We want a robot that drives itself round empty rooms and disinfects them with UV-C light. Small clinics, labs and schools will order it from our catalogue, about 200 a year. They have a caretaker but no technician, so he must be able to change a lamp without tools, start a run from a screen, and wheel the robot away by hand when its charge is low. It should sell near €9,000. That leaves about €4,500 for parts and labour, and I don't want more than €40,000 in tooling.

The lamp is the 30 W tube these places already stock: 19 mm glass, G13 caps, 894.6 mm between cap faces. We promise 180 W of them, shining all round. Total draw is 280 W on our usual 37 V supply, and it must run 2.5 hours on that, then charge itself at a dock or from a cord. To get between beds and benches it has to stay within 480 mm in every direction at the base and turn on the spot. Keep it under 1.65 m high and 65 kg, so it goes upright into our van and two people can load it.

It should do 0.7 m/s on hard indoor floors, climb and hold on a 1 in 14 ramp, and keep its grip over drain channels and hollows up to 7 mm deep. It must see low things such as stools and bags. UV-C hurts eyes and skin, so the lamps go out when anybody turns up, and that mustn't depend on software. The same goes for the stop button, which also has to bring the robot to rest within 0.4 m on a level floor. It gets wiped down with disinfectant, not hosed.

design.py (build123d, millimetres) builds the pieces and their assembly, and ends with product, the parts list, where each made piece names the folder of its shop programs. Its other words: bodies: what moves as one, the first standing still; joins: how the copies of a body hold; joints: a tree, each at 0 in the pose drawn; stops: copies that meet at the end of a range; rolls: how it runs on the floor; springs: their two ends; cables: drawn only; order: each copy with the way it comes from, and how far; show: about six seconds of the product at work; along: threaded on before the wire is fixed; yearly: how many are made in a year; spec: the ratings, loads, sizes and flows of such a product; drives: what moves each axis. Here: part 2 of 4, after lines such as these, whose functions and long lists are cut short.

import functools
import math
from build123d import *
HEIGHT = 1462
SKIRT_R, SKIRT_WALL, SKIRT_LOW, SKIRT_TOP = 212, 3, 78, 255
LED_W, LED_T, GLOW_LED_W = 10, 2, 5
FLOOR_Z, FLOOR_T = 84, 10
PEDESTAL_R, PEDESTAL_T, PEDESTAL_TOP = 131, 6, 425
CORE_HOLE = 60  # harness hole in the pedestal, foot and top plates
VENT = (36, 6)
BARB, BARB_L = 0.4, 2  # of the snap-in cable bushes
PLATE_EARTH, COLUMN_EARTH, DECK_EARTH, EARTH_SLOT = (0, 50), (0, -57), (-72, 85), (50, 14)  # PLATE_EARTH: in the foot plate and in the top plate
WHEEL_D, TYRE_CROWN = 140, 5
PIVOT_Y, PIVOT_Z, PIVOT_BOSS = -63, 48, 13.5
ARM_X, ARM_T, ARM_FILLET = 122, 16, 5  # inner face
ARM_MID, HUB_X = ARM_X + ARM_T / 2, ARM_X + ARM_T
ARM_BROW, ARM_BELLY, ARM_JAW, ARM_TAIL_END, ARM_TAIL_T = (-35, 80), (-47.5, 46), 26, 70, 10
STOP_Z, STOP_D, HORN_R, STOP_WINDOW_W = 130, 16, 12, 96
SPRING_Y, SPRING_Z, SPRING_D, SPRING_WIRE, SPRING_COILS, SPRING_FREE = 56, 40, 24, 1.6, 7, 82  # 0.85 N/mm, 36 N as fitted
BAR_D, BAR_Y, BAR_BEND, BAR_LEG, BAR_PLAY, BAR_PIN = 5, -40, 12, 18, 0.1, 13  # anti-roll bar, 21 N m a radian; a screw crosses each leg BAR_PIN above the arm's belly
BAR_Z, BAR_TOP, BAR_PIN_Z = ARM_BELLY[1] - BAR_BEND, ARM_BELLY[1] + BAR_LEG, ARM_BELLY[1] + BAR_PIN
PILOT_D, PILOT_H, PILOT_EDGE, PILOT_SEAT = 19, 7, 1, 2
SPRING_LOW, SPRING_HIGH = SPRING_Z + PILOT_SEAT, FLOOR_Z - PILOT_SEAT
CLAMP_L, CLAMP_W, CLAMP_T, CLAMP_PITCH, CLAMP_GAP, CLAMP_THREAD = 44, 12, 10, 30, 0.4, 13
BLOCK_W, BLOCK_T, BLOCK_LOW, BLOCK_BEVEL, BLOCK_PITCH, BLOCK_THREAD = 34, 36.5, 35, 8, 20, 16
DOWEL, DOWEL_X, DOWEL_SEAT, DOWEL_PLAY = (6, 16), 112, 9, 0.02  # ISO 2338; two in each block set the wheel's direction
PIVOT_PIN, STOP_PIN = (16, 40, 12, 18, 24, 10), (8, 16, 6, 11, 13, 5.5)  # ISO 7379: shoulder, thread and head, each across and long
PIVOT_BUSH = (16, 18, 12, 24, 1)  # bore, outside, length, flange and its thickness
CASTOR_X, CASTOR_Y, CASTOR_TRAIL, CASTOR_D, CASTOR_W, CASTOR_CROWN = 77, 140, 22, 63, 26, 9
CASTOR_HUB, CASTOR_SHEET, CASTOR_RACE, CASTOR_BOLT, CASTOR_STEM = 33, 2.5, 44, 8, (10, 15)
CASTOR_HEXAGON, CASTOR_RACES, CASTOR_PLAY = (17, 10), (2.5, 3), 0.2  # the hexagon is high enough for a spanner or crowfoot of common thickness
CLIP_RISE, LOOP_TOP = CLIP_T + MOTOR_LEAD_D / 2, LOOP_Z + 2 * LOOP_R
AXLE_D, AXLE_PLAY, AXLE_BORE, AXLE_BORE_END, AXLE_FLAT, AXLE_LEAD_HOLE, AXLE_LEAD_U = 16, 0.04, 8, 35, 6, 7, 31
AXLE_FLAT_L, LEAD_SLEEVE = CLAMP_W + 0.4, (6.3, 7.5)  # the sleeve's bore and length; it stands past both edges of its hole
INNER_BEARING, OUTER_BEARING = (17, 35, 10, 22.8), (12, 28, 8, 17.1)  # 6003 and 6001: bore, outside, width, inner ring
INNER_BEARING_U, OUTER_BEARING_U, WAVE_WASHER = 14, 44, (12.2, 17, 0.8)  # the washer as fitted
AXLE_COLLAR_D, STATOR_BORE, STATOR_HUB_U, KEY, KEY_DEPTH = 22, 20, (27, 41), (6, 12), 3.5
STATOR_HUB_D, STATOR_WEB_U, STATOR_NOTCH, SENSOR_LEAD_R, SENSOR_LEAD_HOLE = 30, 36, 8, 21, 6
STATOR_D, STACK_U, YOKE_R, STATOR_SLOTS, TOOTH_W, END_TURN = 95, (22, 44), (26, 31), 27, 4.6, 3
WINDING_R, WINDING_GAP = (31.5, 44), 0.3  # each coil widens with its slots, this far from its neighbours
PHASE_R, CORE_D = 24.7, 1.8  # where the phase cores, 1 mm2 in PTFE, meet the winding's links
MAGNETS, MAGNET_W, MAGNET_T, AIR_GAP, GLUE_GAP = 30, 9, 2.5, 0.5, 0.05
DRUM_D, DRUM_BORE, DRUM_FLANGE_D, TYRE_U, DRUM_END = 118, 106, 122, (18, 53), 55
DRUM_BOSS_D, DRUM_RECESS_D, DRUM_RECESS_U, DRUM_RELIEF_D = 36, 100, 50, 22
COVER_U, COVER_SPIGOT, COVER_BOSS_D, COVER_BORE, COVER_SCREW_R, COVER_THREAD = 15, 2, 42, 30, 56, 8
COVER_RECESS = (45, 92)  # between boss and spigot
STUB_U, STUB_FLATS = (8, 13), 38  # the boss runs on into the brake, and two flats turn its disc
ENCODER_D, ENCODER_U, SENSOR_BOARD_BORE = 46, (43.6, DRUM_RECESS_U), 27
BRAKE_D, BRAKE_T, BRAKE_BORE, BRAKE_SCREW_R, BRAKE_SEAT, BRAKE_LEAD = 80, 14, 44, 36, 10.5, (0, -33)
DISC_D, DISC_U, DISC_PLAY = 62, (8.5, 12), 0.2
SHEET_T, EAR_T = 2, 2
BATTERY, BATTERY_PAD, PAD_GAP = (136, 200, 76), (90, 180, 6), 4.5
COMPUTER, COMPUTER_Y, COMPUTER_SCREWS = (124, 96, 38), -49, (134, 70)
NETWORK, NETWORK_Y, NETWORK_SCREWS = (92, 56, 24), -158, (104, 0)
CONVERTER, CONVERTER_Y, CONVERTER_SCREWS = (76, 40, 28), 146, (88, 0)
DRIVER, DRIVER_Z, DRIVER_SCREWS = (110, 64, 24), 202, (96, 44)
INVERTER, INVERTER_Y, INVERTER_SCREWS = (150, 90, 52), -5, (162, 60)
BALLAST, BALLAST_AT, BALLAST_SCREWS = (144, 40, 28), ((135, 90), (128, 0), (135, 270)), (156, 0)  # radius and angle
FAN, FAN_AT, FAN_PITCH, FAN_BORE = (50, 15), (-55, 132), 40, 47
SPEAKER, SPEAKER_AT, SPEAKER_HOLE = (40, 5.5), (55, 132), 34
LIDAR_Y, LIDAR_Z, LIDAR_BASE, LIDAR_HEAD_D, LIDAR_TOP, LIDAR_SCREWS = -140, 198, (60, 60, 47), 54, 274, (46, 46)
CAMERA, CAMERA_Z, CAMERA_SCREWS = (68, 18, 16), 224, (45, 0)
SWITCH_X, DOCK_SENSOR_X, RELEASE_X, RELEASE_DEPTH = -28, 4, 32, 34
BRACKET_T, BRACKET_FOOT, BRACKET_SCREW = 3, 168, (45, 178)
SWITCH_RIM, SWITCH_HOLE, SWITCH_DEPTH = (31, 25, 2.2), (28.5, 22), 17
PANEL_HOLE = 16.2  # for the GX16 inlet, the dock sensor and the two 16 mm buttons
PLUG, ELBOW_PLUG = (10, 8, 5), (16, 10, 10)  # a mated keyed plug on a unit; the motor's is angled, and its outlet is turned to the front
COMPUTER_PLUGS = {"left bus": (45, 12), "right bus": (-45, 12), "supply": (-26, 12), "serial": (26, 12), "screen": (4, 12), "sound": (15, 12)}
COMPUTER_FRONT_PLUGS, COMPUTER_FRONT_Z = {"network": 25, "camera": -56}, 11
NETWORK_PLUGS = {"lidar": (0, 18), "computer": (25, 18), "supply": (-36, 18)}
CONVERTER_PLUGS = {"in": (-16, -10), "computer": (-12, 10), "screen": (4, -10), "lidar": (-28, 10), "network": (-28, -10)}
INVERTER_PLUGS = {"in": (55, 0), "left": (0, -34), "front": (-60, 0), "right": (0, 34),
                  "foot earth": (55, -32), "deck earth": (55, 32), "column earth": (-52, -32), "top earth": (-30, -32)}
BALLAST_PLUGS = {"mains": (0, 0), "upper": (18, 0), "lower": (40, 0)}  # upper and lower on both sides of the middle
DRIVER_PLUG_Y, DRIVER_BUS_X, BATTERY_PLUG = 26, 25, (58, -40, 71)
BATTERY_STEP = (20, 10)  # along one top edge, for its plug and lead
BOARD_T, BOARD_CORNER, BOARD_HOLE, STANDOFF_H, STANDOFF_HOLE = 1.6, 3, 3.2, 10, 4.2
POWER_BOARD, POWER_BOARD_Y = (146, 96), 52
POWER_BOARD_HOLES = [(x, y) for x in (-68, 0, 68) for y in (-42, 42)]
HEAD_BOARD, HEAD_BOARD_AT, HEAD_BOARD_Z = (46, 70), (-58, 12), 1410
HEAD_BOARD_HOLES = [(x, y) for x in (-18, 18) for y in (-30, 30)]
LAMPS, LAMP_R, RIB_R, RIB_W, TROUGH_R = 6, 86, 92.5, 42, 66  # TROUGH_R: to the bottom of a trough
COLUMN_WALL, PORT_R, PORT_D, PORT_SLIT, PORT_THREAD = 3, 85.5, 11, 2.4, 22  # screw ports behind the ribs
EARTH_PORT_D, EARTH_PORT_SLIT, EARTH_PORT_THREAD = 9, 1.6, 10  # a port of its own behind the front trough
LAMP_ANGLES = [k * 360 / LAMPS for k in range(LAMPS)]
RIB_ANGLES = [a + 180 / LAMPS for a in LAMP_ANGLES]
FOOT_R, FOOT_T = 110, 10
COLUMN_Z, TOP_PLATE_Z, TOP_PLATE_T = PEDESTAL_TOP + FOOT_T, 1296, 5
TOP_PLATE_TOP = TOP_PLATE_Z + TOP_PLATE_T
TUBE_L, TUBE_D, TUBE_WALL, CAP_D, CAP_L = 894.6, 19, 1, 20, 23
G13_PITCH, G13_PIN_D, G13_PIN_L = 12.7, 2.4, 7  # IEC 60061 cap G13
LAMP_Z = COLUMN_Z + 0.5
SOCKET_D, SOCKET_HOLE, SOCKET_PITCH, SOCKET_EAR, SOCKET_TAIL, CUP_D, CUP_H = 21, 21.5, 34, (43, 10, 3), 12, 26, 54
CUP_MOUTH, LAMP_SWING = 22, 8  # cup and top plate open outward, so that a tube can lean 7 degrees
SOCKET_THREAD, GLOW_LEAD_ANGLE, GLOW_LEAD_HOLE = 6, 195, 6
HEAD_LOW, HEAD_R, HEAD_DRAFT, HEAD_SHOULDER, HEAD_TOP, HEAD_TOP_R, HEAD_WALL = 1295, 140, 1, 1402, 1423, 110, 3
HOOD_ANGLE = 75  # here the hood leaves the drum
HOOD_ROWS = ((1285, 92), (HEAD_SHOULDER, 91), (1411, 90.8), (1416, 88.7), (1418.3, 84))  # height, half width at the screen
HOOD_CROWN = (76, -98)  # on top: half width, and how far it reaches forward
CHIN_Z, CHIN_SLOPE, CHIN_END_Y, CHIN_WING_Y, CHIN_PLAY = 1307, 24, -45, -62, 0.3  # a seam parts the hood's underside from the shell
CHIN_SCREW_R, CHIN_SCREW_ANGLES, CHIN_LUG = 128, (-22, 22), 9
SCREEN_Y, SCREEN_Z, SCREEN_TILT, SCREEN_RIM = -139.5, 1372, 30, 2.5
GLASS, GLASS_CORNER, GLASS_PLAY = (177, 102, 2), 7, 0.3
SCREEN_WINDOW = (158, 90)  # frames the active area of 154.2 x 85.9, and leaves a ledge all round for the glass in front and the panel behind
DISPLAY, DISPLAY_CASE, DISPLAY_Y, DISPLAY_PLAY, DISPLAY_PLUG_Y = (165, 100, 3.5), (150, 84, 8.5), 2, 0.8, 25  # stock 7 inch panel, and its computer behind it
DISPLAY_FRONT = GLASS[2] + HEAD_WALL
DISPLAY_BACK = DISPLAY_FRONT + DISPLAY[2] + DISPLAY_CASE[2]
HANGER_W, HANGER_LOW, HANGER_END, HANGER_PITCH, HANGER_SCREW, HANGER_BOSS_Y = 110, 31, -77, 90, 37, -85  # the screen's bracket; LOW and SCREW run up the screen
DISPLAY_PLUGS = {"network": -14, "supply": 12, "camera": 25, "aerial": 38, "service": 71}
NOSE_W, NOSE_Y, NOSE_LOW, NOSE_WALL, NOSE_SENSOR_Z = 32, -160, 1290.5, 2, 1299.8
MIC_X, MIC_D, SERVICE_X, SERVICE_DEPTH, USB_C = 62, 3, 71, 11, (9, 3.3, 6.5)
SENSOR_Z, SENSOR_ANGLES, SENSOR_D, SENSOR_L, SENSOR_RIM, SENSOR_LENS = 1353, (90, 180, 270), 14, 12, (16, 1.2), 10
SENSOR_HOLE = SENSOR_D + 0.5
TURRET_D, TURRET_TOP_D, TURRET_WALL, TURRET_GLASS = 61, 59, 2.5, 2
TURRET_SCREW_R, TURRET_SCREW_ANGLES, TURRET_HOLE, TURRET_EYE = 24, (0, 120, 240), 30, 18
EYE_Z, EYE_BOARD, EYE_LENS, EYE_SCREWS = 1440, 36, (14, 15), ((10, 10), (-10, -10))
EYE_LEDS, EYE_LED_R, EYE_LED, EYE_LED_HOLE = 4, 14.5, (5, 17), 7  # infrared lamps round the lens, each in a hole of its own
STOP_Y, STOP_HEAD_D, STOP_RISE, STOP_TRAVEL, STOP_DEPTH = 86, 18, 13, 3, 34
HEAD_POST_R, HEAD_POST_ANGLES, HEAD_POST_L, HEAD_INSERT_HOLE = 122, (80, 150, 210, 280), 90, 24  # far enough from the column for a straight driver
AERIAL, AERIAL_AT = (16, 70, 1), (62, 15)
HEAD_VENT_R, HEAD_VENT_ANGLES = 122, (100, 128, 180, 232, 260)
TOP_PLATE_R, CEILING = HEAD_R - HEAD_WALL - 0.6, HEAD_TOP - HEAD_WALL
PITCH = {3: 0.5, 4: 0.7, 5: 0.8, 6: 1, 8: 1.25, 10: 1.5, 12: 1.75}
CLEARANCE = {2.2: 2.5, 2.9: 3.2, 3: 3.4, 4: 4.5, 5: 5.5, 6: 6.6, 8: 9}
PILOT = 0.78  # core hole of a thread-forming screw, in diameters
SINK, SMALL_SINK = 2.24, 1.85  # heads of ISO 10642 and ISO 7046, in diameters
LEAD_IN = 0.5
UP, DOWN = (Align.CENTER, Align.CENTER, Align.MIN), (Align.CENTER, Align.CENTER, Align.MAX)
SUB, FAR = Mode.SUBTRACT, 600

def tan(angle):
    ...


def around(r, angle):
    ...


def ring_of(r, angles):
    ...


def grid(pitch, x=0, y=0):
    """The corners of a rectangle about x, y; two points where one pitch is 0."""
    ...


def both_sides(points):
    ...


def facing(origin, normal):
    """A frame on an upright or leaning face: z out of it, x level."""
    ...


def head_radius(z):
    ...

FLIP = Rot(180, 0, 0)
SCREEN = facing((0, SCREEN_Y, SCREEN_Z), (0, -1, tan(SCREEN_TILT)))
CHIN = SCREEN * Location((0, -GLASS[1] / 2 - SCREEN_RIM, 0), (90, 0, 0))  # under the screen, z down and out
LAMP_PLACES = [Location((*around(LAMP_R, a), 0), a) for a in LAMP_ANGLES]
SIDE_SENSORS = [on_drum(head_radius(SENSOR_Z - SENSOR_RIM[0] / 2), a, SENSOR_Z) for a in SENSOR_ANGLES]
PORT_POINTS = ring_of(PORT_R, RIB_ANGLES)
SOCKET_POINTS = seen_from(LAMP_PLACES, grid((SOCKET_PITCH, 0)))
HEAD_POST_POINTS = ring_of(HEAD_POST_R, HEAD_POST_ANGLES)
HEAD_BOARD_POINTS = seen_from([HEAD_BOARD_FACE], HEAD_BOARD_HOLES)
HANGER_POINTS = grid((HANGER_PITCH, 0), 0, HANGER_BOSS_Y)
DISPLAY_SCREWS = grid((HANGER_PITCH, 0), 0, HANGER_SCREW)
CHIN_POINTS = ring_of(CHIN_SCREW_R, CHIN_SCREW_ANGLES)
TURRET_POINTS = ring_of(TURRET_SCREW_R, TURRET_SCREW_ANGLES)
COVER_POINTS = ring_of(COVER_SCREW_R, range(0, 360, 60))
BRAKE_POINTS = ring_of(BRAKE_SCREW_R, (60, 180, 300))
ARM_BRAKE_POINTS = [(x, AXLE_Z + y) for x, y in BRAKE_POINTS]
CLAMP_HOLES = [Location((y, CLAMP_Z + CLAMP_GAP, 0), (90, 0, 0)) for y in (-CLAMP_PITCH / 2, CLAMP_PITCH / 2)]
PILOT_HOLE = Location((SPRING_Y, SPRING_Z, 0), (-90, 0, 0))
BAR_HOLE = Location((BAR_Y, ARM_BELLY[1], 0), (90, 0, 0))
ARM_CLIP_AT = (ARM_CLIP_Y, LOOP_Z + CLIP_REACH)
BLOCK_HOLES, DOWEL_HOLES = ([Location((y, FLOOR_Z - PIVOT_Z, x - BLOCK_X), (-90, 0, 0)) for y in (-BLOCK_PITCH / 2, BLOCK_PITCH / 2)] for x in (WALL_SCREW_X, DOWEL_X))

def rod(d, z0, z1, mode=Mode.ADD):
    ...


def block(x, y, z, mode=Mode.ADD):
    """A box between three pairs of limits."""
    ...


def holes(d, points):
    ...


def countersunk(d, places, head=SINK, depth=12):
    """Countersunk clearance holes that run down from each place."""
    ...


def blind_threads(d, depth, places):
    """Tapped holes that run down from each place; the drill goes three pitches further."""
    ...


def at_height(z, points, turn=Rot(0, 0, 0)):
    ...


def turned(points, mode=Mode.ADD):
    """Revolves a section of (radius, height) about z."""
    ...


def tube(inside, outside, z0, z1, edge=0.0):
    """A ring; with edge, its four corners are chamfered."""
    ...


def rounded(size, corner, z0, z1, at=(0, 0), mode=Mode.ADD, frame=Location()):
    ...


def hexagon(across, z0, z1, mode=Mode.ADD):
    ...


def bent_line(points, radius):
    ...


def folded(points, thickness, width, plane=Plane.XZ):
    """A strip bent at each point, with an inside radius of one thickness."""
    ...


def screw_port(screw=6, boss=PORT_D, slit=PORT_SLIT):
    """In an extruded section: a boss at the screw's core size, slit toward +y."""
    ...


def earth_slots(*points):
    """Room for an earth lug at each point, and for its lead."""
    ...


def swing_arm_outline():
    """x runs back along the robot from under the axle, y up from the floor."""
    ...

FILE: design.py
def make_swing_arm():
    with BuildPart() as arm:
        extrude(swing_arm_outline(), ARM_T / 2, both=True)
        holes(PIVOT_PIN[2], [(PIVOT_Y, PIVOT_Z)])
        holes(STOP_PIN[2], [(0, STOP_Z)])
        holes(3, [*ARM_BRAKE_POINTS, (BAR_Y, BAR_PIN_Z)])
        holes(4, [ARM_CLIP_AT])
        with Locations(BAR_HOLE):
            rod(BAR_D + BAR_PLAY, 0, -BAR_LEG - 1, SUB)
            with Locations((0, 0, -BAR_LEG - 1)):
                Cone(0, (BAR_D + BAR_PLAY) / 2, (BAR_D + BAR_PLAY) / 2 / tan(59), align=DOWN, mode=SUB)
        blind_threads(6, CLAMP_THREAD, CLAMP_HOLES)
        with Locations(PILOT_HOLE):
            rod(5, 0, -ARM_TAIL_T, SUB)
    return arm.part


BAR_LINE = [(-ARM_MID, BAR_TOP), (-ARM_MID, BAR_Z), (ARM_MID, BAR_Z), (ARM_MID, BAR_TOP)]


def make_anti_roll_bar():
    """A leg stands in each swing arm: together the arms rise freely, against each other they twist the bar."""
    with BuildPart() as bar:
        with BuildSketch(Plane.XY.offset(BAR_TOP)), Locations((-ARM_MID, 0)):
            Circle(BAR_D / 2)
        sweep(path=Plane.XZ * bent_line(BAR_LINE, BAR_BEND))
        chamfer(bar.edges().group_by(Axis.Z)[-1], LEAD_IN)
        with Locations(Location((0, 0, BAR_PIN_Z), (0, 90, 0))):
            Hole(CLEARANCE[3] / 2)
    return bar.part


def pivot_block_outline():
    with BuildSketch() as outline:
        with Locations((0, BLOCK_LOW - PIVOT_Z)):
            Rectangle(BLOCK_W, FLOOR_Z - BLOCK_LOW, align=(Align.CENTER, Align.MIN))
        chamfer(outline.vertices().group_by(Axis.Y)[0], BLOCK_BEVEL)
    return outline.sketch


def make_pivot_block():
    """Tapped for either side of the robot."""
    with BuildPart() as bearing:
        extrude(pivot_block_outline(), BLOCK_T / 2, both=True)
        holes(PIVOT_BUSH[1], [(0, 0)])
        chamfer(bearing.edges().filter_by(GeomType.CIRCLE), LEAD_IN)
        blind_threads(6, BLOCK_THREAD, BLOCK_HOLES)
        with Locations(*DOWEL_HOLES):
            rod(DOWEL[0], 0, -DOWEL_SEAT - 1, SUB)
            with Locations((0, 0, -DOWEL_SEAT - 1)):
                Cone(0, DOWEL[0] / 2, DOWEL[0] / 2 / tan(59), align=DOWN, mode=SUB)
    return bearing.part


def make_axle_clamp():
    with BuildPart() as clamp:
        rounded((CLAMP_W, CLAMP_L), 2, 0, CLAMP_T)
        holes(CLEARANCE[6], grid((0, CLAMP_PITCH)))
    return clamp.part


def make_spring_pilot():
    with BuildPart() as pilot:
        rod(PILOT_D, 0, PILOT_H)
        chamfer(pilot.edges().group_by(Axis.Z)[-1], PILOT_EDGE)
        rod(SPRING_D, 0, PILOT_SEAT)
        countersunk(5, [Pos(0, 0, PILOT_H)])
    return pilot.part


def make_wheel_spring():
    with BuildPart() as spring:
        tube(SPRING_D - 2 * SPRING_WIRE, SPRING_D, 0, SPRING_HIGH - SPRING_LOW)
    return spring.part


def chamfered(steps):
    """A stepped shaft from its end, given as (diameter, from, to); each step starts with a chamfer."""
    points = []
    for d, start, end in steps:
        way = math.copysign(0.3, end - start)
        points += [(d / 2 - 0.3, start), (d / 2, start + way), (d / 2, end)]
    return points


def chamfered_bore(steps):
    return [(r + 0.6 * (k % 3 == 0), z) for k, (r, z) in enumerate(chamfered(steps))]


INNER_BEARING_END, OUTER_BEARING_END = INNER_BEARING_U + INNER_BEARING[2], OUTER_BEARING_U + OUTER_BEARING[2]
SEAT_PLAY, HOUSING_FIT, STATOR_FIT, SPIGOT_PLAY = 0.012, 0.02, 0.04, 0.1  # the standing inner rings slide on g6, the turning outer rings are pressed into N7
WASHER_U = OUTER_BEARING_U - WAVE_WASHER[2]
AXLE_INNER = chamfered([(AXLE_D - AXLE_PLAY, -ARM_T, 0), (INNER_BEARING[0] - SEAT_PLAY, 0, INNER_BEARING_END), (AXLE_COLLAR_D, INNER_BEARING_END, STATOR_HUB_U[0])])
AXLE_OUTER = chamfered([(OUTER_BEARING[0] - SEAT_PLAY, OUTER_BEARING_END, WASHER_U), (WAVE_WASHER[1] + 1, WASHER_U, STATOR_HUB_U[1] + 1),
                        (STATOR_BORE + STATOR_FIT, STATOR_HUB_U[1] + 1, STATOR_HUB_U[0])])
KEY_SEAT = Location((0, STATOR_BORE / 2 - KEY_DEPTH, sum(STATOR_HUB_U) / 2), (-90, 0, 0))


def key_outline():
    with BuildSketch() as outline:
        SlotOverall(KEY[1], KEY[0], rotation=90)  # DIN 6885 A
    return outline.sketch


def make_axle():
    point = AXLE_BORE_END + AXLE_BORE / 2 / tan(59)
    with BuildPart() as axle:
        turned([(AXLE_BORE / 2 + LEAD_IN, -ARM_T), *AXLE_INNER, *AXLE_OUTER[::-1], (0, OUTER_BEARING_END), (0, point), (AXLE_BORE / 2, AXLE_BORE_END), (AXLE_BORE / 2, LEAD_IN - ARM_T)])
        block((-AXLE_D, AXLE_D), (-AXLE_D, -AXLE_FLAT), (-(ARM_T + AXLE_FLAT_L) / 2, -(ARM_T - AXLE_FLAT_L) / 2), SUB)  # the clamp lies in this flat
        extrude(KEY_SEAT * key_outline(), KEY[0], mode=SUB)
        with Locations(Location((0, 0, AXLE_LEAD_U), (0, 90, 0))):
            Hole(AXLE_LEAD_HOLE / 2)  # the phase cores leave by one end of this hole, the sensors' cores by the other
    return axle.part


DRUM_OUTSIDE = chamfered([(DRUM_D, *TYRE_U), (DRUM_FLANGE_D, TYRE_U[1], DRUM_END)])
DRUM_INSIDE = chamfered_bore([(DRUM_BORE, TYRE_U[0], OUTER_BEARING_U), (OUTER_BEARING[1] - HOUSING_FIT, OUTER_BEARING_U, OUTER_BEARING_END)])


def make_wheel_drum():
    with BuildPart() as drum:
        turned([*DRUM_OUTSIDE[:-1], (DRUM_FLANGE_D / 2, DRUM_END - LEAD_IN), (DRUM_FLANGE_D / 2 - LEAD_IN, DRUM_END), (0, DRUM_END),
                (0, OUTER_BEARING_END + 1), (DRUM_RELIEF_D / 2, OUTER_BEARING_END + 1), (DRUM_RELIEF_D / 2, OUTER_BEARING_END), *DRUM_INSIDE[::-1]])
        with BuildSketch(Plane.XY.offset(OUTER_BEARING_U)):
            Circle(DRUM_RECESS_D / 2)
            Circle(DRUM_BOSS_D / 2, mode=SUB)
        extrude(amount=DRUM_RECESS_U - OUTER_BEARING_U, mode=SUB)  # room for the coils
        blind_threads(3, COVER_THREAD, at_height(TYRE_U[0], COVER_POINTS, FLIP))
    return drum.part


COVER_OUTSIDE = chamfered([(COVER_BOSS_D, INNER_BEARING_END, TYRE_U[0] + COVER_SPIGOT), (DRUM_BORE - SPIGOT_PLAY, TYRE_U[0] + COVER_SPIGOT, TYRE_U[0]), (DRUM_FLANGE_D, TYRE_U[0], COVER_U)])
COVER_INSIDE = chamfered_bore([(INNER_BEARING[1] - HOUSING_FIT, INNER_BEARING_END, INNER_BEARING_U), (COVER_BORE, INNER_BEARING_U, STUB_U[0])])
COVER_BACK = [*chamfered([(COVER_BOSS_D, STUB_U[0], COVER_U)]), (DRUM_FLANGE_D / 2 - LEAD_IN, COVER_U), (DRUM_FLANGE_D / 2, COVER_U + LEAD_IN)]


def make_wheel_cover():
    with BuildPart() as cover:
        turned([*COVER_OUTSIDE[:-1], *COVER_BACK[::-1], *COVER_INSIDE[::-1]])
        with BuildSketch(Plane.XY.offset(TYRE_U[0])):
            Circle(COVER_RECESS[1] / 2)
            Circle(COVER_RECESS[0] / 2, mode=SUB)
        extrude(amount=COVER_SPIGOT, mode=SUB)  # room for the coils
        for side in (1, -1):
            block((side * STUB_FLATS / 2, side * COVER_BOSS_D), (-COVER_BOSS_D, COVER_BOSS_D), STUB_U, SUB)
        countersunk(3, at_height(COVER_U, COVER_POINTS, FLIP))
    return cover.part


def make_brake_body():
    with BuildPart() as body:
        tube(BRAKE_BORE, BRAKE_D, 0, BRAKE_T, LEAD_IN)
        rod(DISC_D + 1, DISC_U[0] - DISC_PLAY / 2, DISC_U[1] + DISC_PLAY / 2, SUB)
        with Locations(*at_height(BRAKE_T, BRAKE_POINTS)):
            CounterBoreHole(CLEARANCE[3] / 2, 3, BRAKE_T - BRAKE_SEAT)
    return body.part


def make_brake_disc():
    with BuildPart() as disc:
        with BuildSketch(mode=Mode.PRIVATE) as bore:
            Circle((COVER_BOSS_D + DISC_PLAY) / 2)
            Rectangle(STUB_FLATS + DISC_PLAY, DISC_D, mode=Mode.INTERSECT)
        rod(DISC_D, *DISC_U)
        extrude(bore.sketch, BRAKE_T, mode=SUB)
    return disc.part


def make_tyre():
    with BuildPart() as tyre:
        with BuildSketch(Plane.XZ):
            with BuildLine():
                edge = WHEEL_D / 2 - TYRE_CROWN
                ThreePointArc((edge, TYRE_U[0]), (WHEEL_D / 2, sum(TYRE_U) / 2), (edge, TYRE_U[1]))
                Polyline((edge, TYRE_U[1]), (DRUM_D / 2, TYRE_U[1]), (DRUM_D / 2, TYRE_U[0]), (edge, TYRE_U[0]))
            make_face()
        revolve(axis=Axis.Z)
    return tyre.part


def make_stator():
    with BuildPart() as stator:
        with BuildSketch(Plane.XY.offset(STACK_U[0])):
            Circle(STATOR_D / 2)
            Circle(STATOR_D / 2 - 2.5, mode=SUB)
            with PolarLocations(STATOR_D / 2, STATOR_SLOTS, 180 / STATOR_SLOTS):
                Rectangle(8, 2, mode=SUB)
            with PolarLocations(YOKE_R[1] - 1, STATOR_SLOTS):
                Rectangle(STATOR_D / 2 - YOKE_R[1], TOOTH_W, align=(Align.MIN, Align.CENTER))
            Circle(YOKE_R[1])
            Circle(YOKE_R[0], mode=SUB)
        extrude(amount=STACK_U[1] - STACK_U[0])
        tube(STATOR_BORE, STATOR_HUB_D, *STATOR_HUB_U, LEAD_IN)
        tube(STATOR_HUB_D - 2, 2 * YOKE_R[0] + 2, STATOR_WEB_U, STATOR_HUB_U[1])
        block((-STATOR_HUB_D / 2, STATOR_HUB_D / 2), (-STATOR_NOTCH / 2, STATOR_NOTCH / 2), (STATOR_HUB_U[0], AXLE_LEAD_U + STATOR_NOTCH / 2), SUB)  # open over the axle's cross hole
        holes(SENSOR_LEAD_HOLE, [(-SENSOR_LEAD_R, 0)])
        block((-KEY[0] / 2, KEY[0] / 2), (0, STATOR_BORE / 2 - KEY_DEPTH + KEY[0] + 0.3), STATOR_HUB_U, SUB)
    return stator.part


def make_winding():
    low, high = STACK_U[0] - END_TURN, STACK_U[1] + END_TURN
    with BuildPart() as coil:
        for r in WINDING_R:
            with BuildSketch(Plane.YZ.offset(r)), Locations((0, sum(STACK_U) / 2)):
                RectangleRounded(2 * r * tan(180 / STATOR_SLOTS) - WINDING_GAP, high - low, END_TURN)
        loft(ruled=True)
        block((0, STATOR_D), (-TOOTH_W / 2, TOOTH_W / 2), STACK_U, SUB)
    with BuildPart() as winding:
        with PolarLocations(0, STATOR_SLOTS):
            add(coil.part)
        links = (low + LEAD_IN, STACK_U[0] - LEAD_IN)
        tube(2 * YOKE_R[1] - 3, 2 * YOKE_R[1] + 3, *links)  # from coil to coil
        block((PHASE_R - CORE_D / 2, YOKE_R[1]), (-2 * CORE_D, 2 * CORE_D), links)  # the three phase ends
    return winding.part


def make_sensor_board():
    with BuildPart() as board:
        tube(SENSOR_BOARD_BORE, 2 * YOKE_R[0] - 1, STATOR_HUB_U[1], STATOR_HUB_U[1] + BOARD_T)
    return board.part


def make_magnet_ring():
    face = STATOR_D / 2 + AIR_GAP
    with BuildPart() as ring:
        tube(2 * (face + MAGNET_T), DRUM_BORE - GLUE_GAP, *STACK_U, LEAD_IN)
        with Locations((0, 0, STACK_U[0])), PolarLocations(face, MAGNETS):
            Box(MAGNET_T + 1, MAGNET_W, STACK_U[1] - STACK_U[0] - LEAD_IN, align=(Align.MIN, Align.CENTER, Align.MIN))
    return ring.part


def make_encoder_ring():
    with BuildPart() as ring:
        tube(DRUM_BOSS_D + GLUE_GAP, ENCODER_D, *ENCODER_U, LEAD_IN)
    return ring.part


def make_key():
    with BuildPart() as key:
        extrude(key_outline(), KEY[0])
    return key.part


def make_bearing_ring(size, inner):
    bore, outside, width, race = size
    ball = 0.3 * (outside - bore)
    with BuildPart() as ring:
        tube(*((bore, race) if inner else (race + 0.2, outside)), 0, width, 0.3)
        with Locations((0, 0, width / 2)):
            Torus((bore + outside) / 4, ball / 2 + 0.05 * inner, mode=SUB if inner else Mode.ADD)
    return ring.part


def make_stop_sleeve():
    with BuildPart() as sleeve:
        tube(STOP_PIN[0], STOP_D, 0, STOP_PIN[1], LEAD_IN)
    return sleeve.part


CASTOR_SWIVEL = -CASTOR_HEXAGON[1] - CASTOR_RACES[0]
CASTOR_FORK_TOP = CASTOR_SWIVEL - CASTOR_RACES[1]


def make_castor_stem():
    foot, rivet = -CASTOR_HEXAGON[1], CASTOR_FORK_TOP - CASTOR_SHEET - CASTOR_PLAY
    with BuildPart() as stem:
        rod(CASTOR_STEM[0], 0, CASTOR_STEM[1])
        chamfer(stem.edges().group_by(Axis.Z)[-1], 1)
        hexagon(CASTOR_HEXAGON[0], foot, 0)
        turned([(0, foot), (CASTOR_RACE / 2 - 6, foot), (CASTOR_RACE / 2 - 2, CASTOR_SWIVEL), (5, CASTOR_SWIVEL), (5, rivet), (8, rivet), (7, rivet - 1.8), (0, rivet - 1.8)])  # upper race and king pin
    return stem.part


CASTOR_AXLE = (0, -CASTOR_TRAIL, CASTOR_D / 2 - FLOOR_Z)


def make_castor_fork():
    top, wide = CASTOR_FORK_TOP, CASTOR_HUB + 2 * CASTOR_SHEET
    with BuildPart() as fork:
        with BuildSketch(Plane.XZ), Locations((0, top - FLOOR_Z)):
            RectangleRounded(wide, 2 * FLOOR_Z, 2.5 * CASTOR_SHEET)
            RectangleRounded(CASTOR_HUB, 2 * (FLOOR_Z - CASTOR_SHEET), 1.5 * CASTOR_SHEET, mode=SUB)
        extrude(amount=CASTOR_D, both=True)
        with BuildSketch(Plane.YZ) as side:
            _, y, z = CASTOR_AXLE
            Polygon((CASTOR_RACE / 2, 0), (-CASTOR_RACE / 2, 0), (y - 11, z - 10), (y + 13, z - 10), (CASTOR_RACE / 2, top - 11), align=None)
            fillet(side.vertices().group_by(Axis.Y)[0], 9)
        extrude(amount=CASTOR_D, both=True, mode=Mode.INTERSECT)
        turned([(0, top), (CASTOR_RACE / 2, top), (CASTOR_RACE / 2 - 2, CASTOR_SWIVEL - CASTOR_PLAY), (0, CASTOR_SWIVEL - CASTOR_PLAY)])  # lower race
        rod(10.2, 0, top - CASTOR_SHEET, SUB)
        with Locations(Location(CASTOR_AXLE, (0, 90, 0))):
            rod(CASTOR_BOLT, -wide / 2 - 9, wide / 2 + 5)
        for way in (-1, 1):  # the axle bolt's head and nut
            with BuildSketch(Plane.YZ.offset(way * wide / 2)), Locations(CASTOR_AXLE[1:]):
                RegularPolygon(6.5, 6, major_radius=False)
            extrude(amount=way * 6)
    return fork.part


def make_castor_wheel():
    with BuildPart() as wheel:
        rod(CASTOR_D, -CASTOR_W / 2, CASTOR_W / 2)
        fillet(wheel.edges().filter_by(GeomType.CIRCLE), CASTOR_CROWN)
        rod(18, 0.2 - CASTOR_HUB / 2, CASTOR_HUB / 2 - 0.2)
        Hole(CASTOR_BOLT / 2 + 0.1)
    return wheel.part


# ---------------------------------------------------------------- Column and lamps

def column_outline(inset=0.0):
    """Six flat ribs with a round trough between each two."""
    corner = Vector(RIB_W / 2, -RIB_R).rotate(Axis.Z, -180 / LAMPS)
    depth = -corner.Y - TROUGH_R
    radius = (corner.X ** 2 + depth ** 2) / (2 * depth)
    with BuildSketch() as outline:
        RegularPolygon(RIB_R - inset, LAMPS, major_radius=False, rotation=180 / LAMPS)
        with Locations(*ring_of(TROUGH_R + radius, LAMP_ANGLES)):
            Circle(radius + inset, mode=SUB)
        fillet(outline.vertices(), 0.8)
    return outline.sketch


def column_section():
    with BuildSketch() as section:
        add(column_outline())
        add(column_outline(COLUMN_WALL), mode=SUB)
        with Locations(*[Location(p, a) for p, a in zip(PORT_POINTS, RIB_ANGLES)]):
            Rectangle(PORT_D - 2, RIB_R - PORT_R - 1, align=(Align.CENTER, Align.MAX))
            screw_port()
        with Locations(COLUMN_EARTH):
            Rectangle(EARTH_PORT_D - 2, TROUGH_R + COLUMN_EARTH[1] - 1, align=(Align.CENTER, Align.MAX))
            screw_port(4, EARTH_PORT_D, EARTH_PORT_SLIT)
    return section.sketch


def make_column():
    length = TOP_PLATE_Z - COLUMN_Z
    with BuildPart() as column:
        extrude(column_section(), length)
        with Locations(*at_height(length, PORT_POINTS), *at_height(0, PORT_POINTS, FLIP)):
            rod(6, 0, -PORT_THREAD, SUB)
        with Locations(COLUMN_EARTH):
            rod(4, 0, EARTH_PORT_THREAD, SUB)
    return column.part


def make_foot_plate():
    with BuildPart() as plate:
        with BuildSketch():
            Circle(FOOT_R)
            with Locations(around(FOOT_R - 1, GLOW_LEAD_ANGLE)):
                Circle(FOOT_T / 2, mode=SUB)  # for the LED strip's lead
            earth_slots(COLUMN_EARTH)
        extrude(amount=FOOT_T)
        holes(CORE_HOLE + 4, [(0, 0)])  # clear of the cable bush's barbs
        holes(SOCKET_HOLE, ring_of(LAMP_R, LAMP_ANGLES))
        holes(CLEARANCE[6], PORT_POINTS)
        holes(4, [PLATE_EARTH])
        blind_threads(3, SOCKET_THREAD, at_height(0, SOCKET_POINTS, FLIP))
    return plate.part

def swing_slot(width, mode=Mode.ADD):
    """Round a tube's axis, and on outward as far as the tube leans."""
    with Locations((0, -LAMP_SWING / 2)):
        SlotCenterToCenter(LAMP_SWING, width, rotation=90, mode=mode)


def make_top_plate():
    with BuildPart() as plate:
        with BuildSketch():
            Circle(TOP_PLATE_R)
            with Locations(*[Location(around(HEAD_VENT_R, a), a) for a in HEAD_VENT_ANGLES]):
                SlotOverall(*VENT, mode=SUB)  # warm air from the dome rises through the column and leaves by these
            with Locations(*LAMP_PLACES):
                swing_slot(CUP_MOUTH, SUB)
        extrude(amount=TOP_PLATE_T)
        holes(CORE_HOLE, [(0, 0)])
        holes(3, SOCKET_POINTS)
        holes(4, [PLATE_EARTH])
        holes(CLEARANCE[4], HEAD_POST_POINTS)
        holes(CLEARANCE[2.9], CHIN_POINTS)
        countersunk(6, at_height(TOP_PLATE_T, PORT_POINTS))
    return plate.part


def make_lamp_tube():
    with BuildPart() as glass:
        rod(TUBE_D, CAP_L - 8, TUBE_L - CAP_L + 8)
        rod(TUBE_D - 2 * TUBE_WALL, CAP_L - 6, TUBE_L - CAP_L + 6, SUB)
    return glass.part


def make_lamp_cap():
    with BuildPart() as cap:
        rod(CAP_D, 0, CAP_L)
        chamfer(cap.edges().group_by(Axis.Z)[0], 1)
        rod(TUBE_D, CAP_L - 8, CAP_L, SUB)
        with BuildSketch(Plane.XZ.offset(CAP_D / 2)), Locations((0, 7)):
            SlotOverall(9, 4.5, rotation=90)
        extrude(amount=-4, mode=SUB)  # vent
        with Locations(*grid((G13_PITCH, 0))):
            rod(G13_PIN_D, -G13_PIN_L, 0)
    return cap.part


def socket_ears(z):
    rounded(SOCKET_EAR, 4, z, z + SOCKET_EAR[2])
    holes(CLEARANCE[3], grid((SOCKET_PITCH, 0)))


def make_lower_socket():
    top = LAMP_Z - PEDESTAL_TOP
    with BuildPart() as socket:
        rod(SOCKET_D, -SOCKET_TAIL, top)
        chamfer(socket.edges().filter_by(GeomType.CIRCLE), LEAD_IN)
        socket_ears(-SOCKET_EAR[2])
        with Locations(*grid((G13_PITCH, 0))):
            rod(G13_PIN_D + 0.05, top - G13_PIN_L - 1, top, SUB)
            with Locations((0, 0, top)):
                Cone(G13_PIN_D / 2, G13_PIN_D / 2 + 1.5, 1.5, align=DOWN, mode=SUB)  # leads the pins in
    return socket.part


def make_upper_socket():
    # Its sprung seat rocks, and gives 12 upward to free the tube's lower pins and 3 downward for tolerances and cold; it is drawn fast in the cup
    seat = LAMP_Z + TUBE_L - TOP_PLATE_TOP
    with BuildPart() as socket:
        with BuildSketch():
            swing_slot(CUP_D)
        extrude(amount=CUP_H)
        chamfer(socket.edges().group_by(Axis.Z)[-1], 2)
        socket_ears(0)
        with BuildSketch():
            swing_slot(CUP_MOUTH)
        extrude(amount=seat, mode=SUB)
        with Locations(*grid((G13_PITCH, 0))):
            rod(G13_PIN_D + 0.05, seat, seat + G13_PIN_L + 1, SUB)
    return socket.part


# ---------------------------------------------------------------- Head

def hood_section(z, r, half, corner, middle):
    """The front of the head at one height: from the drum two arcs run on to the corners of the screen."""
    x, y = around(r, HOOD_ANGLE)
    left, right = (half, corner, z), (-half, corner, z)
    front = Edge.make_line(left, right) if middle == corner else Edge.make_three_point_arc(left, (0, middle, z), right)
    return Wire([Edge.make_line((-x, y, z), (0, 0, z)), Edge.make_line((0, 0, z), (x, y, z)),
                 Edge.make_tangent_arc((x, y, z), (y, -x, 0), left), front, Edge.make_tangent_arc((-x, y, z), (-y, -x, 0), right)])


@functools.cache
def head_body(wall=0.0):
    """Drum and hood as one solid that runs on below the rim; with a wall, the room inside."""
    rows = []
    for z, half in (HOOD_ROWS[:2] + HOOD_ROWS[-1:] if wall else HOOD_ROWS):
        r = head_radius(z) - wall
        z -= wall * (1 if z > HEAD_SHOULDER else 0.5)
        y = SCREEN_Y + (z - SCREEN_Z) * tan(SCREEN_TILT) + (wall + GLASS[2] * bool(wall)) / math.cos(math.radians(SCREEN_TILT))
        rows.append((z, r + wall * 0.7 * (z > HEAD_SHOULDER), half - wall / 2 * (z < HEAD_SHOULDER), y, y))
    r, half = HEAD_TOP_R - wall / 3, HOOD_CROWN[0] - wall / 3
    rows.append((HEAD_TOP - wall, r, half, -math.sqrt(r * r - half * half), HOOD_CROWN[1] + wall / 3))
    with BuildPart() as body:
        with BuildSketch(Plane.XZ.rotated((0, 0, HOOD_ANGLE - 90))):
            Polygon((0, rows[0][0]), *[(r, z) for z, r, *_ in rows], (0, rows[-1][0]), align=None)
        revolve(axis=Axis.Z, revolution_arc=360 - 2 * HOOD_ANGLE)
        add(Solid.make_loft([hood_section(*row) for row in rows], ruled=True))
    return body.part


@functools.cache
def above_chin(floor, inset=0.0):
    """All that lies above the underside of the hood: a cone off the drum, cut by a plane square to the screen."""
    z = CHIN_Z + inset / math.cos(math.radians(CHIN_SLOPE))
    with BuildPart() as room:
        turned([(0, floor), (HEAD_R + (floor - z) / tan(CHIN_SLOPE), floor), (FAR / 2, z + (FAR / 2 - HEAD_R) * tan(CHIN_SLOPE)), (FAR / 2, HEIGHT), (0, HEIGHT)])
        split(bisect_by=Plane(CHIN).offset(-inset), keep=Keep.BOTTOM)
    return room.part


@functools.cache
def above_head_rim():
    with BuildPart() as room:
        add(above_chin(CHIN_Z + LEAD_IN))
        with BuildSketch(Plane.YZ):
            Polygon((CHIN_END_Y + 1, HEAD_LOW), (FAR / 2, HEAD_LOW), (FAR / 2, HEIGHT), (CHIN_END_Y - 12, HEIGHT), align=None)
        extrude(amount=FAR / 2 + 1, both=True)
    return room.part


@functools.cache
def head_room():
    """The inside of the head shell, less the bosses that hang from its ceiling."""
    with BuildPart() as room:
        add(head_body(HEAD_WALL))
        for points, low, outside, bore, depth in ((HEAD_POST_POINTS, TOP_PLATE_TOP + HEAD_POST_L, 10, 5, HEAD_INSERT_HOLE),
                                                  (HEAD_BOARD_POINTS + HANGER_POINTS, HEAD_BOARD_Z, 6.5, PILOT * 2.9, CEILING - HEAD_BOARD_Z - LEAD_IN)):
            with Locations(*at_height(low, points)):
                Cone(outside / 2, outside / 2 + 0.25, HEAD_TOP - low, align=UP, mode=SUB)
                Cone(bore / 2, bore / 2 - 0.04, depth, align=UP)
        add(head_body(HEAD_WALL), mode=Mode.INTERSECT)  # each core pin ends at the wall
    return room.part


def screen_opening():
    """A rebate for the glass, and a window in front of the panel, both drafted."""
    with BuildPart() as opening:
        for size, play, corner, depth in ((GLASS, GLASS_PLAY, GLASS_CORNER, GLASS[2]), (SCREEN_WINDOW, 0, 2, DISPLAY_FRONT + 1)):
            with BuildSketch(Plane(SCREEN).offset(-depth)):
                RectangleRounded(size[0] + 2 * play, size[1] + 2 * play, corner + play)
            extrude(amount=depth + 1, taper=-2 * HEAD_DRAFT)
    return opening.part


def head_top_holes():
    with BuildPart() as pins:
        for d, points in ((TURRET_HOLE, [(0, 0)]), (PANEL_HOLE, [(0, STOP_Y)]), (CLEARANCE[2.9], TURRET_POINTS)):
            with Locations(*points):
                rod(d, CEILING - 1, HEAD_TOP)
    return pins.part


def make_head_shell():
    with BuildPart() as shell:
        add(head_body())
        add(above_head_rim(), mode=Mode.INTERSECT)
        add(head_room(), mode=SUB)
        add(screen_opening(), mode=SUB)
        add(head_top_holes(), mode=SUB)
        with Locations(*SIDE_SENSORS):
            rod(SENSOR_HOLE, 1, -2 * HEAD_WALL, SUB)
    return shell.part


SERVICE_AT = CHIN * Pos(SERVICE_X, -SERVICE_DEPTH, -1)
NOSE_SENSOR = facing((0, NOSE_Y, NOSE_SENSOR_Z), (0, -1, 0))


def make_head_chin():
    """Closes the hood from below, and carries the front person sensor in a block under the screen."""
    inside = 2 * (HEAD_R - HEAD_WALL)
    with BuildPart(mode=Mode.PRIVATE) as free:  # what the shell leaves for it
        add(head_body(HEAD_WALL + CHIN_PLAY))
        block((-FAR, FAR), (-FAR, CHIN_WING_Y), (HEAD_LOW + 1, SCREEN_Z), Mode.INTERSECT)
        block((-FAR, FAR), (-FAR, CHIN_END_Y - CHIN_PLAY), (HEAD_LOW, CHIN_Z - 0.1))
    with BuildPart() as chin:
        add(above_chin(CHIN_Z - 3))
        rod(2 * HEAD_R, HEAD_LOW, SCREEN_Z)
        add(above_chin(CHIN_Z - 3, HEAD_WALL), mode=SUB)
        rod(inside, HEAD_LOW - 1, SCREEN_Z, SUB)
        add(free.part, mode=Mode.INTERSECT)
        with BuildPart(mode=Mode.ADD) as nose:
            block((-NOSE_W / 2, NOSE_W / 2), (NOSE_Y, -inside / 2 - 0.2), (NOSE_LOW, SCREEN_Z))
            fillet(nose.edges().group_by(Axis.Z)[0].filter_by(Axis.Y), 3)
            split(bisect_by=Plane(CHIN).offset(-1))
        block((NOSE_WALL - NOSE_W / 2, NOSE_W / 2 - NOSE_WALL), (NOSE_Y + NOSE_WALL, -HEAD_R), (NOSE_LOW + NOSE_WALL, SCREEN_Z), SUB)
        block((NOSE_WALL - NOSE_W / 2, NOSE_W / 2 - NOSE_WALL), (-HEAD_R - 1, 0), (TOP_PLATE_Z + 1, SCREEN_Z), SUB)
        with Locations(NOSE_SENSOR):
            rod(SENSOR_HOLE, 0, -2 * NOSE_WALL, SUB)
        with Locations(*[Location(p, a) for p, a in zip(CHIN_POINTS, CHIN_SCREW_ANGLES)]):
            block((-CHIN_LUG / 2, CHIN_LUG / 2), (CHIN_SCREW_R - HEAD_R + 1, CHIN_LUG / 2), (TOP_PLATE_TOP, TOP_PLATE_TOP + CHIN_LUG))
        holes(PILOT * 2.9, CHIN_POINTS)
        with Locations(SCREEN * Pos(0, DISPLAY_Y, -DISPLAY_FRONT - DISPLAY[2] / 2)):
            Box(*[size + 2 * DISPLAY_PLAY for size in DISPLAY], mode=SUB)  # clears the panel's lower corners
        with Locations(CHIN * Pos(MIC_X, -SERVICE_DEPTH)):
            rod(MIC_D, 1, -3 * HEAD_WALL, SUB)
        rounded((USB_C[0] + 0.1, USB_C[1] + 0.1), 1.2, 2, -3 * HEAD_WALL, mode=SUB, frame=SERVICE_AT)  # USB-C
    return chin.part


def hanger_line():
    """Up the back of the screen's case, then level under two bosses of the ceiling."""
    _, y, z = (SCREEN * Pos(0, HANGER_LOW, -DISPLAY_BACK - SHEET_T / 2)).position
    level = HEAD_BOARD_Z - SHEET_T / 2
    return [(y, z), (y + (level - z) * tan(SCREEN_TILT), level), (HANGER_END, level)]


def make_screen_bracket():
    with BuildPart() as bracket:
        folded(hanger_line(), SHEET_T, HANGER_W, Plane.YZ)
        holes(CLEARANCE[3], HANGER_POINTS)
        with Locations(SCREEN), Locations(*DISPLAY_SCREWS):
            rod(CLEARANCE[3], -DISPLAY_BACK, -DISPLAY_BACK - SHEET_T, SUB)
    return bracket.part


def make_turret():
    top = HEIGHT - TURRET_GLASS - HEAD_TOP
    with BuildPart() as turret:
        turned([(TURRET_D / 2 - TURRET_WALL, 0), (TURRET_D / 2, 0), (TURRET_TOP_D / 2, top), (TURRET_EYE / 2, top), (TURRET_EYE / 2, top - TURRET_WALL), (TURRET_TOP_D / 2 - TURRET_WALL, top - TURRET_WALL)])
        with Locations(*TURRET_POINTS):
            rod(9.5, 0, 12)
            rod(PILOT * 2.9, 0, 12, SUB)
        with Locations(*EYE_SCREWS):
            rod(5.5, EYE_Z - HEAD_TOP + BOARD_T, top - 1)
            rod(PILOT * 2.2, EYE_Z - HEAD_TOP, EYE_Z - HEAD_TOP + 9, SUB)
        with PolarLocations(EYE_LED_R, EYE_LEDS):
            rod(EYE_LED_HOLE, top - TURRET_WALL, top, SUB)
    return turret.part


def make_turret_window():
    with BuildPart() as window:
        rod(TURRET_TOP_D, 0, TURRET_GLASS)
    return window.part


# ---------------------------------------------------------------- Boards

def bare_board(size, points):
    with BuildPart() as board:
        rounded(size, BOARD_CORNER, 0, BOARD_T)
        holes(BOARD_HOLE, points)
    return board.part


def make_power_board():
    return bare_board(POWER_BOARD, POWER_BOARD_HOLES)


def make_head_board():
    return bare_board(HEAD_BOARD, HEAD_BOARD_HOLES)


# ---------------------------------------------------------------- Bought electrics

def plugs(places):
    with Locations(*places):
        Box(*PLUG, align=UP)
        with Locations((0, PLUG[1] / 2, 1)):
            Box(3, 2, PLUG[2] - 2, align=UP)  # latch and key


def cased(size, screws, top_plugs, fins=0):
    """A unit in a case, on a base plate with ears."""
    with BuildPart() as unit:
        rounded(size, 3, 0, size[2])
        if fins:
            with Locations((0, 0, size[2])), GridLocations(0, (size[1] - 10) / fins, 1, fins):
                Box(size[0] / 2 - 25, 2.5, 5, align=DOWN, mode=SUB)
        rounded((screws[0] + 10, max(screws[1] + 14, size[1] / 2)), 3, 0, EAR_T)
        holes(CLEARANCE[4], grid(screws))
        plugs(at_height(size[2], top_plugs))
    return unit.part


def computer_front(name):
    return facing((COMPUTER_FRONT_PLUGS[name], -COMPUTER[1] / 2, COMPUTER_FRONT_Z), (0, -1, 0))


def make_computer():
    with BuildPart() as computer:
        add(cased(COMPUTER, COMPUTER_SCREWS, COMPUTER_PLUGS.values(), fins=12))
        plugs([computer_front(name) for name in COMPUTER_FRONT_PLUGS])
    return computer.part


def make_network_switch():
    return cased(NETWORK, NETWORK_SCREWS, NETWORK_PLUGS.values())


def make_converter():
    return cased(CONVERTER, CONVERTER_SCREWS, CONVERTER_PLUGS.values())


def make_inverter():
    return cased(INVERTER, INVERTER_SCREWS, INVERTER_PLUGS.values(), fins=7)


def make_ballast():
    return cased(BALLAST, BALLAST_SCREWS, set(both_sides(BALLAST_PLUGS.values())))


def make_motor_driver():
    with BuildPart() as driver:
        rounded(DRIVER, 3, 0, DRIVER[2])
        with Locations(*grid(DRIVER_SCREWS)):
            rod(4, 0, 8, SUB)
        plugs(at_height(DRIVER[2], [(x, DRIVER_PLUG_Y) for x in (-DRIVER_BUS_X, 0, DRIVER_BUS_X)]))
        with Locations((0, LOOP_TOP - DRIVER_Z, DRIVER[2])):
            Box(*ELBOW_PLUG, align=UP)
    return driver.part


def make_battery():
    x, y, z = BATTERY_PLUG
    with BuildPart() as pack:
        Box(*BATTERY, align=UP)
        fillet(pack.edges(), 3)
        block((BATTERY[0] / 2 - BATTERY_STEP[0], FAR), (y - 24, FAR), (BATTERY[2] - BATTERY_STEP[1], FAR), SUB)
        block((x - 8, x + 8), (y - 24, y), (z - 4, z + 4))  # XT60 plug
    return pack.part


LIDAR_PLUGS = {"network": FLIP, "supply": Pos(-16, 0, 0) * FLIP}


def make_lidar():
    with BuildPart() as lidar:
        rounded(LIDAR_BASE, 6, 0, LIDAR_BASE[2])
        top, window = LIDAR_TOP - LIDAR_Z, SKIRT_TOP + 2 - LIDAR_Z
        turned([(0, 1), (LIDAR_HEAD_D / 2, 1), (LIDAR_HEAD_D / 2, window), (LIDAR_HEAD_D / 2 - 1, window), (LIDAR_HEAD_D / 2 - 4, top), (0, top)])
        with Locations(*grid(LIDAR_SCREWS)):
            rod(3, 0, 8, SUB)
        plugs(LIDAR_PLUGS.values())
    return lidar.part


CAMERA_PLUG = Location((-CAMERA[0] / 2, 0, CAMERA[2] / 2), (0, -90, 0))


def make_depth_camera():
    with BuildPart() as camera:
        rounded(CAMERA, 3, 0, CAMERA[2])
        with GridLocations(20, 0, 3, 1):
            rod(10, CAMERA[2] - 1, CAMERA[2], SUB)
        with Locations(*grid(CAMERA_SCREWS)):
            rod(3, 0, 6, SUB)
        plugs([CAMERA_PLUG])
    return camera.part


def make_fan():
    with BuildPart() as fan:
        rounded((FAN[0], FAN[0]), 4, 0, FAN[1])
        holes(FAN_BORE, [(0, 0)])
        holes(4.3, grid((FAN_PITCH, FAN_PITCH)))
        rod(25, 0, FAN[1] - 1)
        with PolarLocations(FAN_BORE / 4 + 1, 3):
            Box(FAN_BORE / 2, 2.5, 2, align=UP)  # struts
        with Locations((0, 0, FAN[1] / 2 + 1)), PolarLocations(17, 7):
            Box(11.5, 11, 1, rotation=(40, 0, 0))  # blades
    return fan.part


def make_speaker():
    with BuildPart() as speaker:
        turned([(SPEAKER_HOLE / 2, 0), (SPEAKER[0] / 2, 0), (SPEAKER[0] / 2, 1.5), (16, 3), (8.5, 3), (8.5, SPEAKER[1]), (0, SPEAKER[1]), (0, 2), (8, 2)])
    return speaker.part


def make_main_switch():
    with BuildPart() as switch:
        Box(*SWITCH_RIM, align=UP)
        Box(SWITCH_HOLE[0] - 0.3, SWITCH_HOLE[1] - 0.3, SWITCH_DEPTH, align=DOWN)
        with Locations((0, 0, SWITCH_RIM[2] + 1)):
            Box(23, 18, 5, rotation=(0, 8, 0))  # rocker
        with Locations((0, 0, -BRACKET_T - 0.05)):
            Box(SWITCH_HOLE[0] + 1, 8, 2, align=DOWN)  # snap barbs
        with Locations((0, 0, -SWITCH_DEPTH)), GridLocations(12, 11, 2, 2):
            Box(0.8, 6.3, 9, align=DOWN)  # push-on tabs
    return switch.part


def make_charge_inlet():
    with BuildPart() as inlet:
        turned([(0, -12), (4, -12), (4, -7.5), (8, -7.5), (8, -2.5), (9.5, -2.5), (9.5, 0), (8, 0), (8, 11.5), (6.6, 11.5), (6.6, 1), (0, 1)])
        with PolarLocations(3.8, 3):
            rod(2, 1, 9)
    return inlet.part


def make_release_switch():
    with BuildPart() as switch:
        turned([(0, 6 - RELEASE_DEPTH), (7.5, 6 - RELEASE_DEPTH), (7.5, -16), (8, -16), (8, 0), (9, 0), (9, 1), (8, 2), (6, 2), (6, 3.5), (0, 3.5)])
        with Locations((0, 0, -RELEASE_DEPTH)), GridLocations(4, 7, 3, 2):
            Box(0.5, 2.8, 6, align=UP)  # two changeover contacts
    return switch.part


def make_dock_sensor():
    with BuildPart() as sensor:
        turned([(0, -16), (7, -16), (7, -2.5), (9.5, -2.5), (9.5, 0), (8, 0), (8, 13.5), (7, 14.5), (0, 14.5)])
    return sensor.part


def make_panel_nut(height):
    with BuildPart() as nut:
        hexagon(19, 0, height)
        Hole(16 / 2)
    return nut.part


def make_led_strip(r, width):
    with BuildPart() as strip:
        tube(2 * r + GLUE_GAP, 2 * (r + LED_T), 0, width)
    return strip.part


def display_plug(name):
    return Pos(DISPLAY_PLUGS[name], DISPLAY_PLUG_Y, -DISPLAY_BACK) * FLIP


def make_touch_glass():
    with BuildPart() as glass:
        rounded(GLASS, GLASS_CORNER, -GLASS[2], 0)
    return glass.part


def make_screen():
    with BuildPart() as screen:
        rounded(DISPLAY, LEAD_IN, -DISPLAY_FRONT - DISPLAY[2], -DISPLAY_FRONT, (0, DISPLAY_Y))
        rounded(DISPLAY_CASE, 3, -DISPLAY_BACK, -DISPLAY_FRONT - DISPLAY[2], (0, DISPLAY_Y))
        with Locations(*DISPLAY_SCREWS):
            rod(3, -DISPLAY_BACK, 6 - DISPLAY_BACK, SUB)
        plugs([display_plug(name) for name in DISPLAY_PLUGS])
    return screen.part


def make_person_sensor():
    with BuildPart() as sensor:
        rod(SENSOR_D, -SENSOR_L, 0)
        chamfer(sensor.edges().group_by(Axis.Z)[0], LEAD_IN)
        tube(SENSOR_LENS, SENSOR_RIM[0], 0, SENSOR_RIM[1])
    return sensor.part


def make_sensor_lens():
    with BuildPart() as lens:
        with BuildSketch(Plane.XZ):
            with BuildLine():
                Polyline((0, 3.5), (0, 0), (SENSOR_LENS / 2, 0), (SENSOR_LENS / 2, SENSOR_RIM[1]))
                TangentArc((0, 3.5), (SENSOR_LENS / 2, SENSOR_RIM[1]), tangent=(1, 0))
            make_face()
        revolve(axis=Axis.Z)
    return lens.part


def make_turret_camera():
    with BuildPart() as camera:
        rod(EYE_BOARD, 0, BOARD_T)
        with PolarLocations(EYE_LED_R, EYE_LEDS):
            rod(EYE_LED[0], BOARD_T, BOARD_T + EYE_LED[1])
        rod(EYE_LENS[0], BOARD_T, BOARD_T + EYE_LENS[1])
        holes(CLEARANCE[2.2], EYE_SCREWS)
        plugs([FLIP])
    return camera.part


def make_stop_body():
    with BuildPart() as body:
        turned([(0, -STOP_DEPTH + 6), (7.5, -STOP_DEPTH + 6), (7.5, -12), (8, -12), (8, 0), (9.5, 0), (9.5, 1.5), (4.1, 1.5), (4.1, -8), (0, -8)])
        with Locations((0, 0, -STOP_DEPTH)), GridLocations(5, 7, 2, 2):
            Box(0.5, 2.8, 6, align=UP)  # two normally closed contacts
    return body.part


def make_stop_head():
    low = 1.5 + STOP_TRAVEL
    with BuildPart() as head:
        turned([(0, STOP_TRAVEL - 8), (4, STOP_TRAVEL - 8), (4, low), (STOP_HEAD_D / 2 - 2, low), (STOP_HEAD_D / 2, STOP_RISE - 2), (STOP_HEAD_D / 2 - 1, STOP_RISE), (0, STOP_RISE)])
    return head.part


def make_service_socket():
    with BuildPart() as socket:
        rounded(USB_C, 1.2, -USB_C[2], 0)
        rounded((USB_C[0] - 0.7, USB_C[1] - 0.7), 1, -5.5, 0, mode=SUB)
    return socket.part


def make_aerial():
    with BuildPart() as aerial:
        Box(*AERIAL, align=DOWN)
    return aerial.part


# ---------------------------------------------------------------- Standard parts

def shank(d, length, tip):
    turned([(0, 0), (0, -length), (d / 2 - tip, -length), (d / 2, tip - length), (d / 2, 0)])


@functools.cache
def make_cap_screw(d, length):
    head, key = {3: (5.5, 2.5), 4: (7, 3), 5: (8.5, 4), 6: (10, 5), 8: (13, 6)}[d]
    with BuildPart() as screw:
        rod(head, 0, d)
        chamfer(screw.edges().group_by(Axis.Z)[-1], d / 10)
        hexagon(key, 0.45 * d, d, SUB)
        shank(d, length, 0.6 * PITCH[d])
    return screw.part


@functools.cache
def make_button_screw(d, length):
    head, high, key = {3: (5.7, 1.65, 2), 4: (7.6, 2.2, 2.5), 5: (9.5, 2.75, 3), 6: (10.5, 3.3, 4)}[d]
    with BuildPart() as screw:
        with BuildSketch(Plane.XZ):
            with BuildLine():
                Polyline((0.42 * d, high), (0, high), (0, 0), (head / 2, 0), (head / 2, 0.15 * high))
                RadiusArc((0.42 * d, high), (head / 2, 0.15 * high), 0.7 * head)
            make_face()
        revolve(axis=Axis.Z)
        hexagon(key, 0.4 * high, high, SUB)
        shank(d, length, 0.6 * PITCH[d])
    return screw.part


@functools.cache
def make_countersunk_screw(d, length, head=SINK):
    with BuildPart() as screw:
        Cone(d / 2, head * d / 2, (head - 1) * d / 2, align=DOWN)
        shank(d, length, 0.6 * PITCH[d])
        hexagon(0.62 * d, -0.35 * d, 0, SUB)
    return screw.part


@functools.cache
def make_tapping_screw(d, length):
    with BuildPart() as screw:
        turned([(0, 0), (0.95 * d, 0), (0.95 * d, 0.48 * d), (0.62 * d, 0.83 * d), (0, 0.83 * d)])
        turned([(0, 0), (0, -length), (0.1 * d, -length), (d / 2, 0.8 * d - length), (d / 2, 0)])
        hexagon(0.7 * d, 0.35 * d, d, SUB)
    return screw.part


def make_shoulder_screw(size):
    d, length, thread, thread_l, head, head_l = size
    with BuildPart() as screw:
        rod(head, length, length + head_l)
        chamfer(screw.edges().group_by(Axis.Z)[-1], LEAD_IN)
        hexagon(d / 2, length + 0.4 * head_l, length + head_l, SUB)
        rod(d - 0.04, 0, length)
        shank(thread, thread_l, 0.6 * PITCH[thread])
    return screw.part


def make_flanged_bush(bore, outside, length, flange, flange_t):
    with BuildPart() as bush:
        turned([(bore / 2, flange_t), (flange / 2, flange_t), (flange / 2, 0), (outside / 2, 0), (outside / 2, flange_t - length + LEAD_IN),
                (outside / 2 - 0.3, flange_t - length), (bore / 2, flange_t - length)])
    return bush.part


def make_cable_bush(hole, grip, wall):
    """Its flange lies on the panel; two fingers with barbs spring out behind it."""
    r, bore = hole / 2 - 0.05, hole / 2 - wall
    with BuildPart() as bush:
        turned([(bore, wall), (r + 1.5, wall), (r + 1.5, 0), (r, 0), (r, -grip - 0.05), (hole / 2 + BARB, -grip - 0.05), (r - BARB, -grip - BARB_L), (bore, -grip - BARB_L)])
        block((-hole, hole), (-hole / 10, hole / 10), (-1, -grip - BARB_L), SUB)
    return bush.part
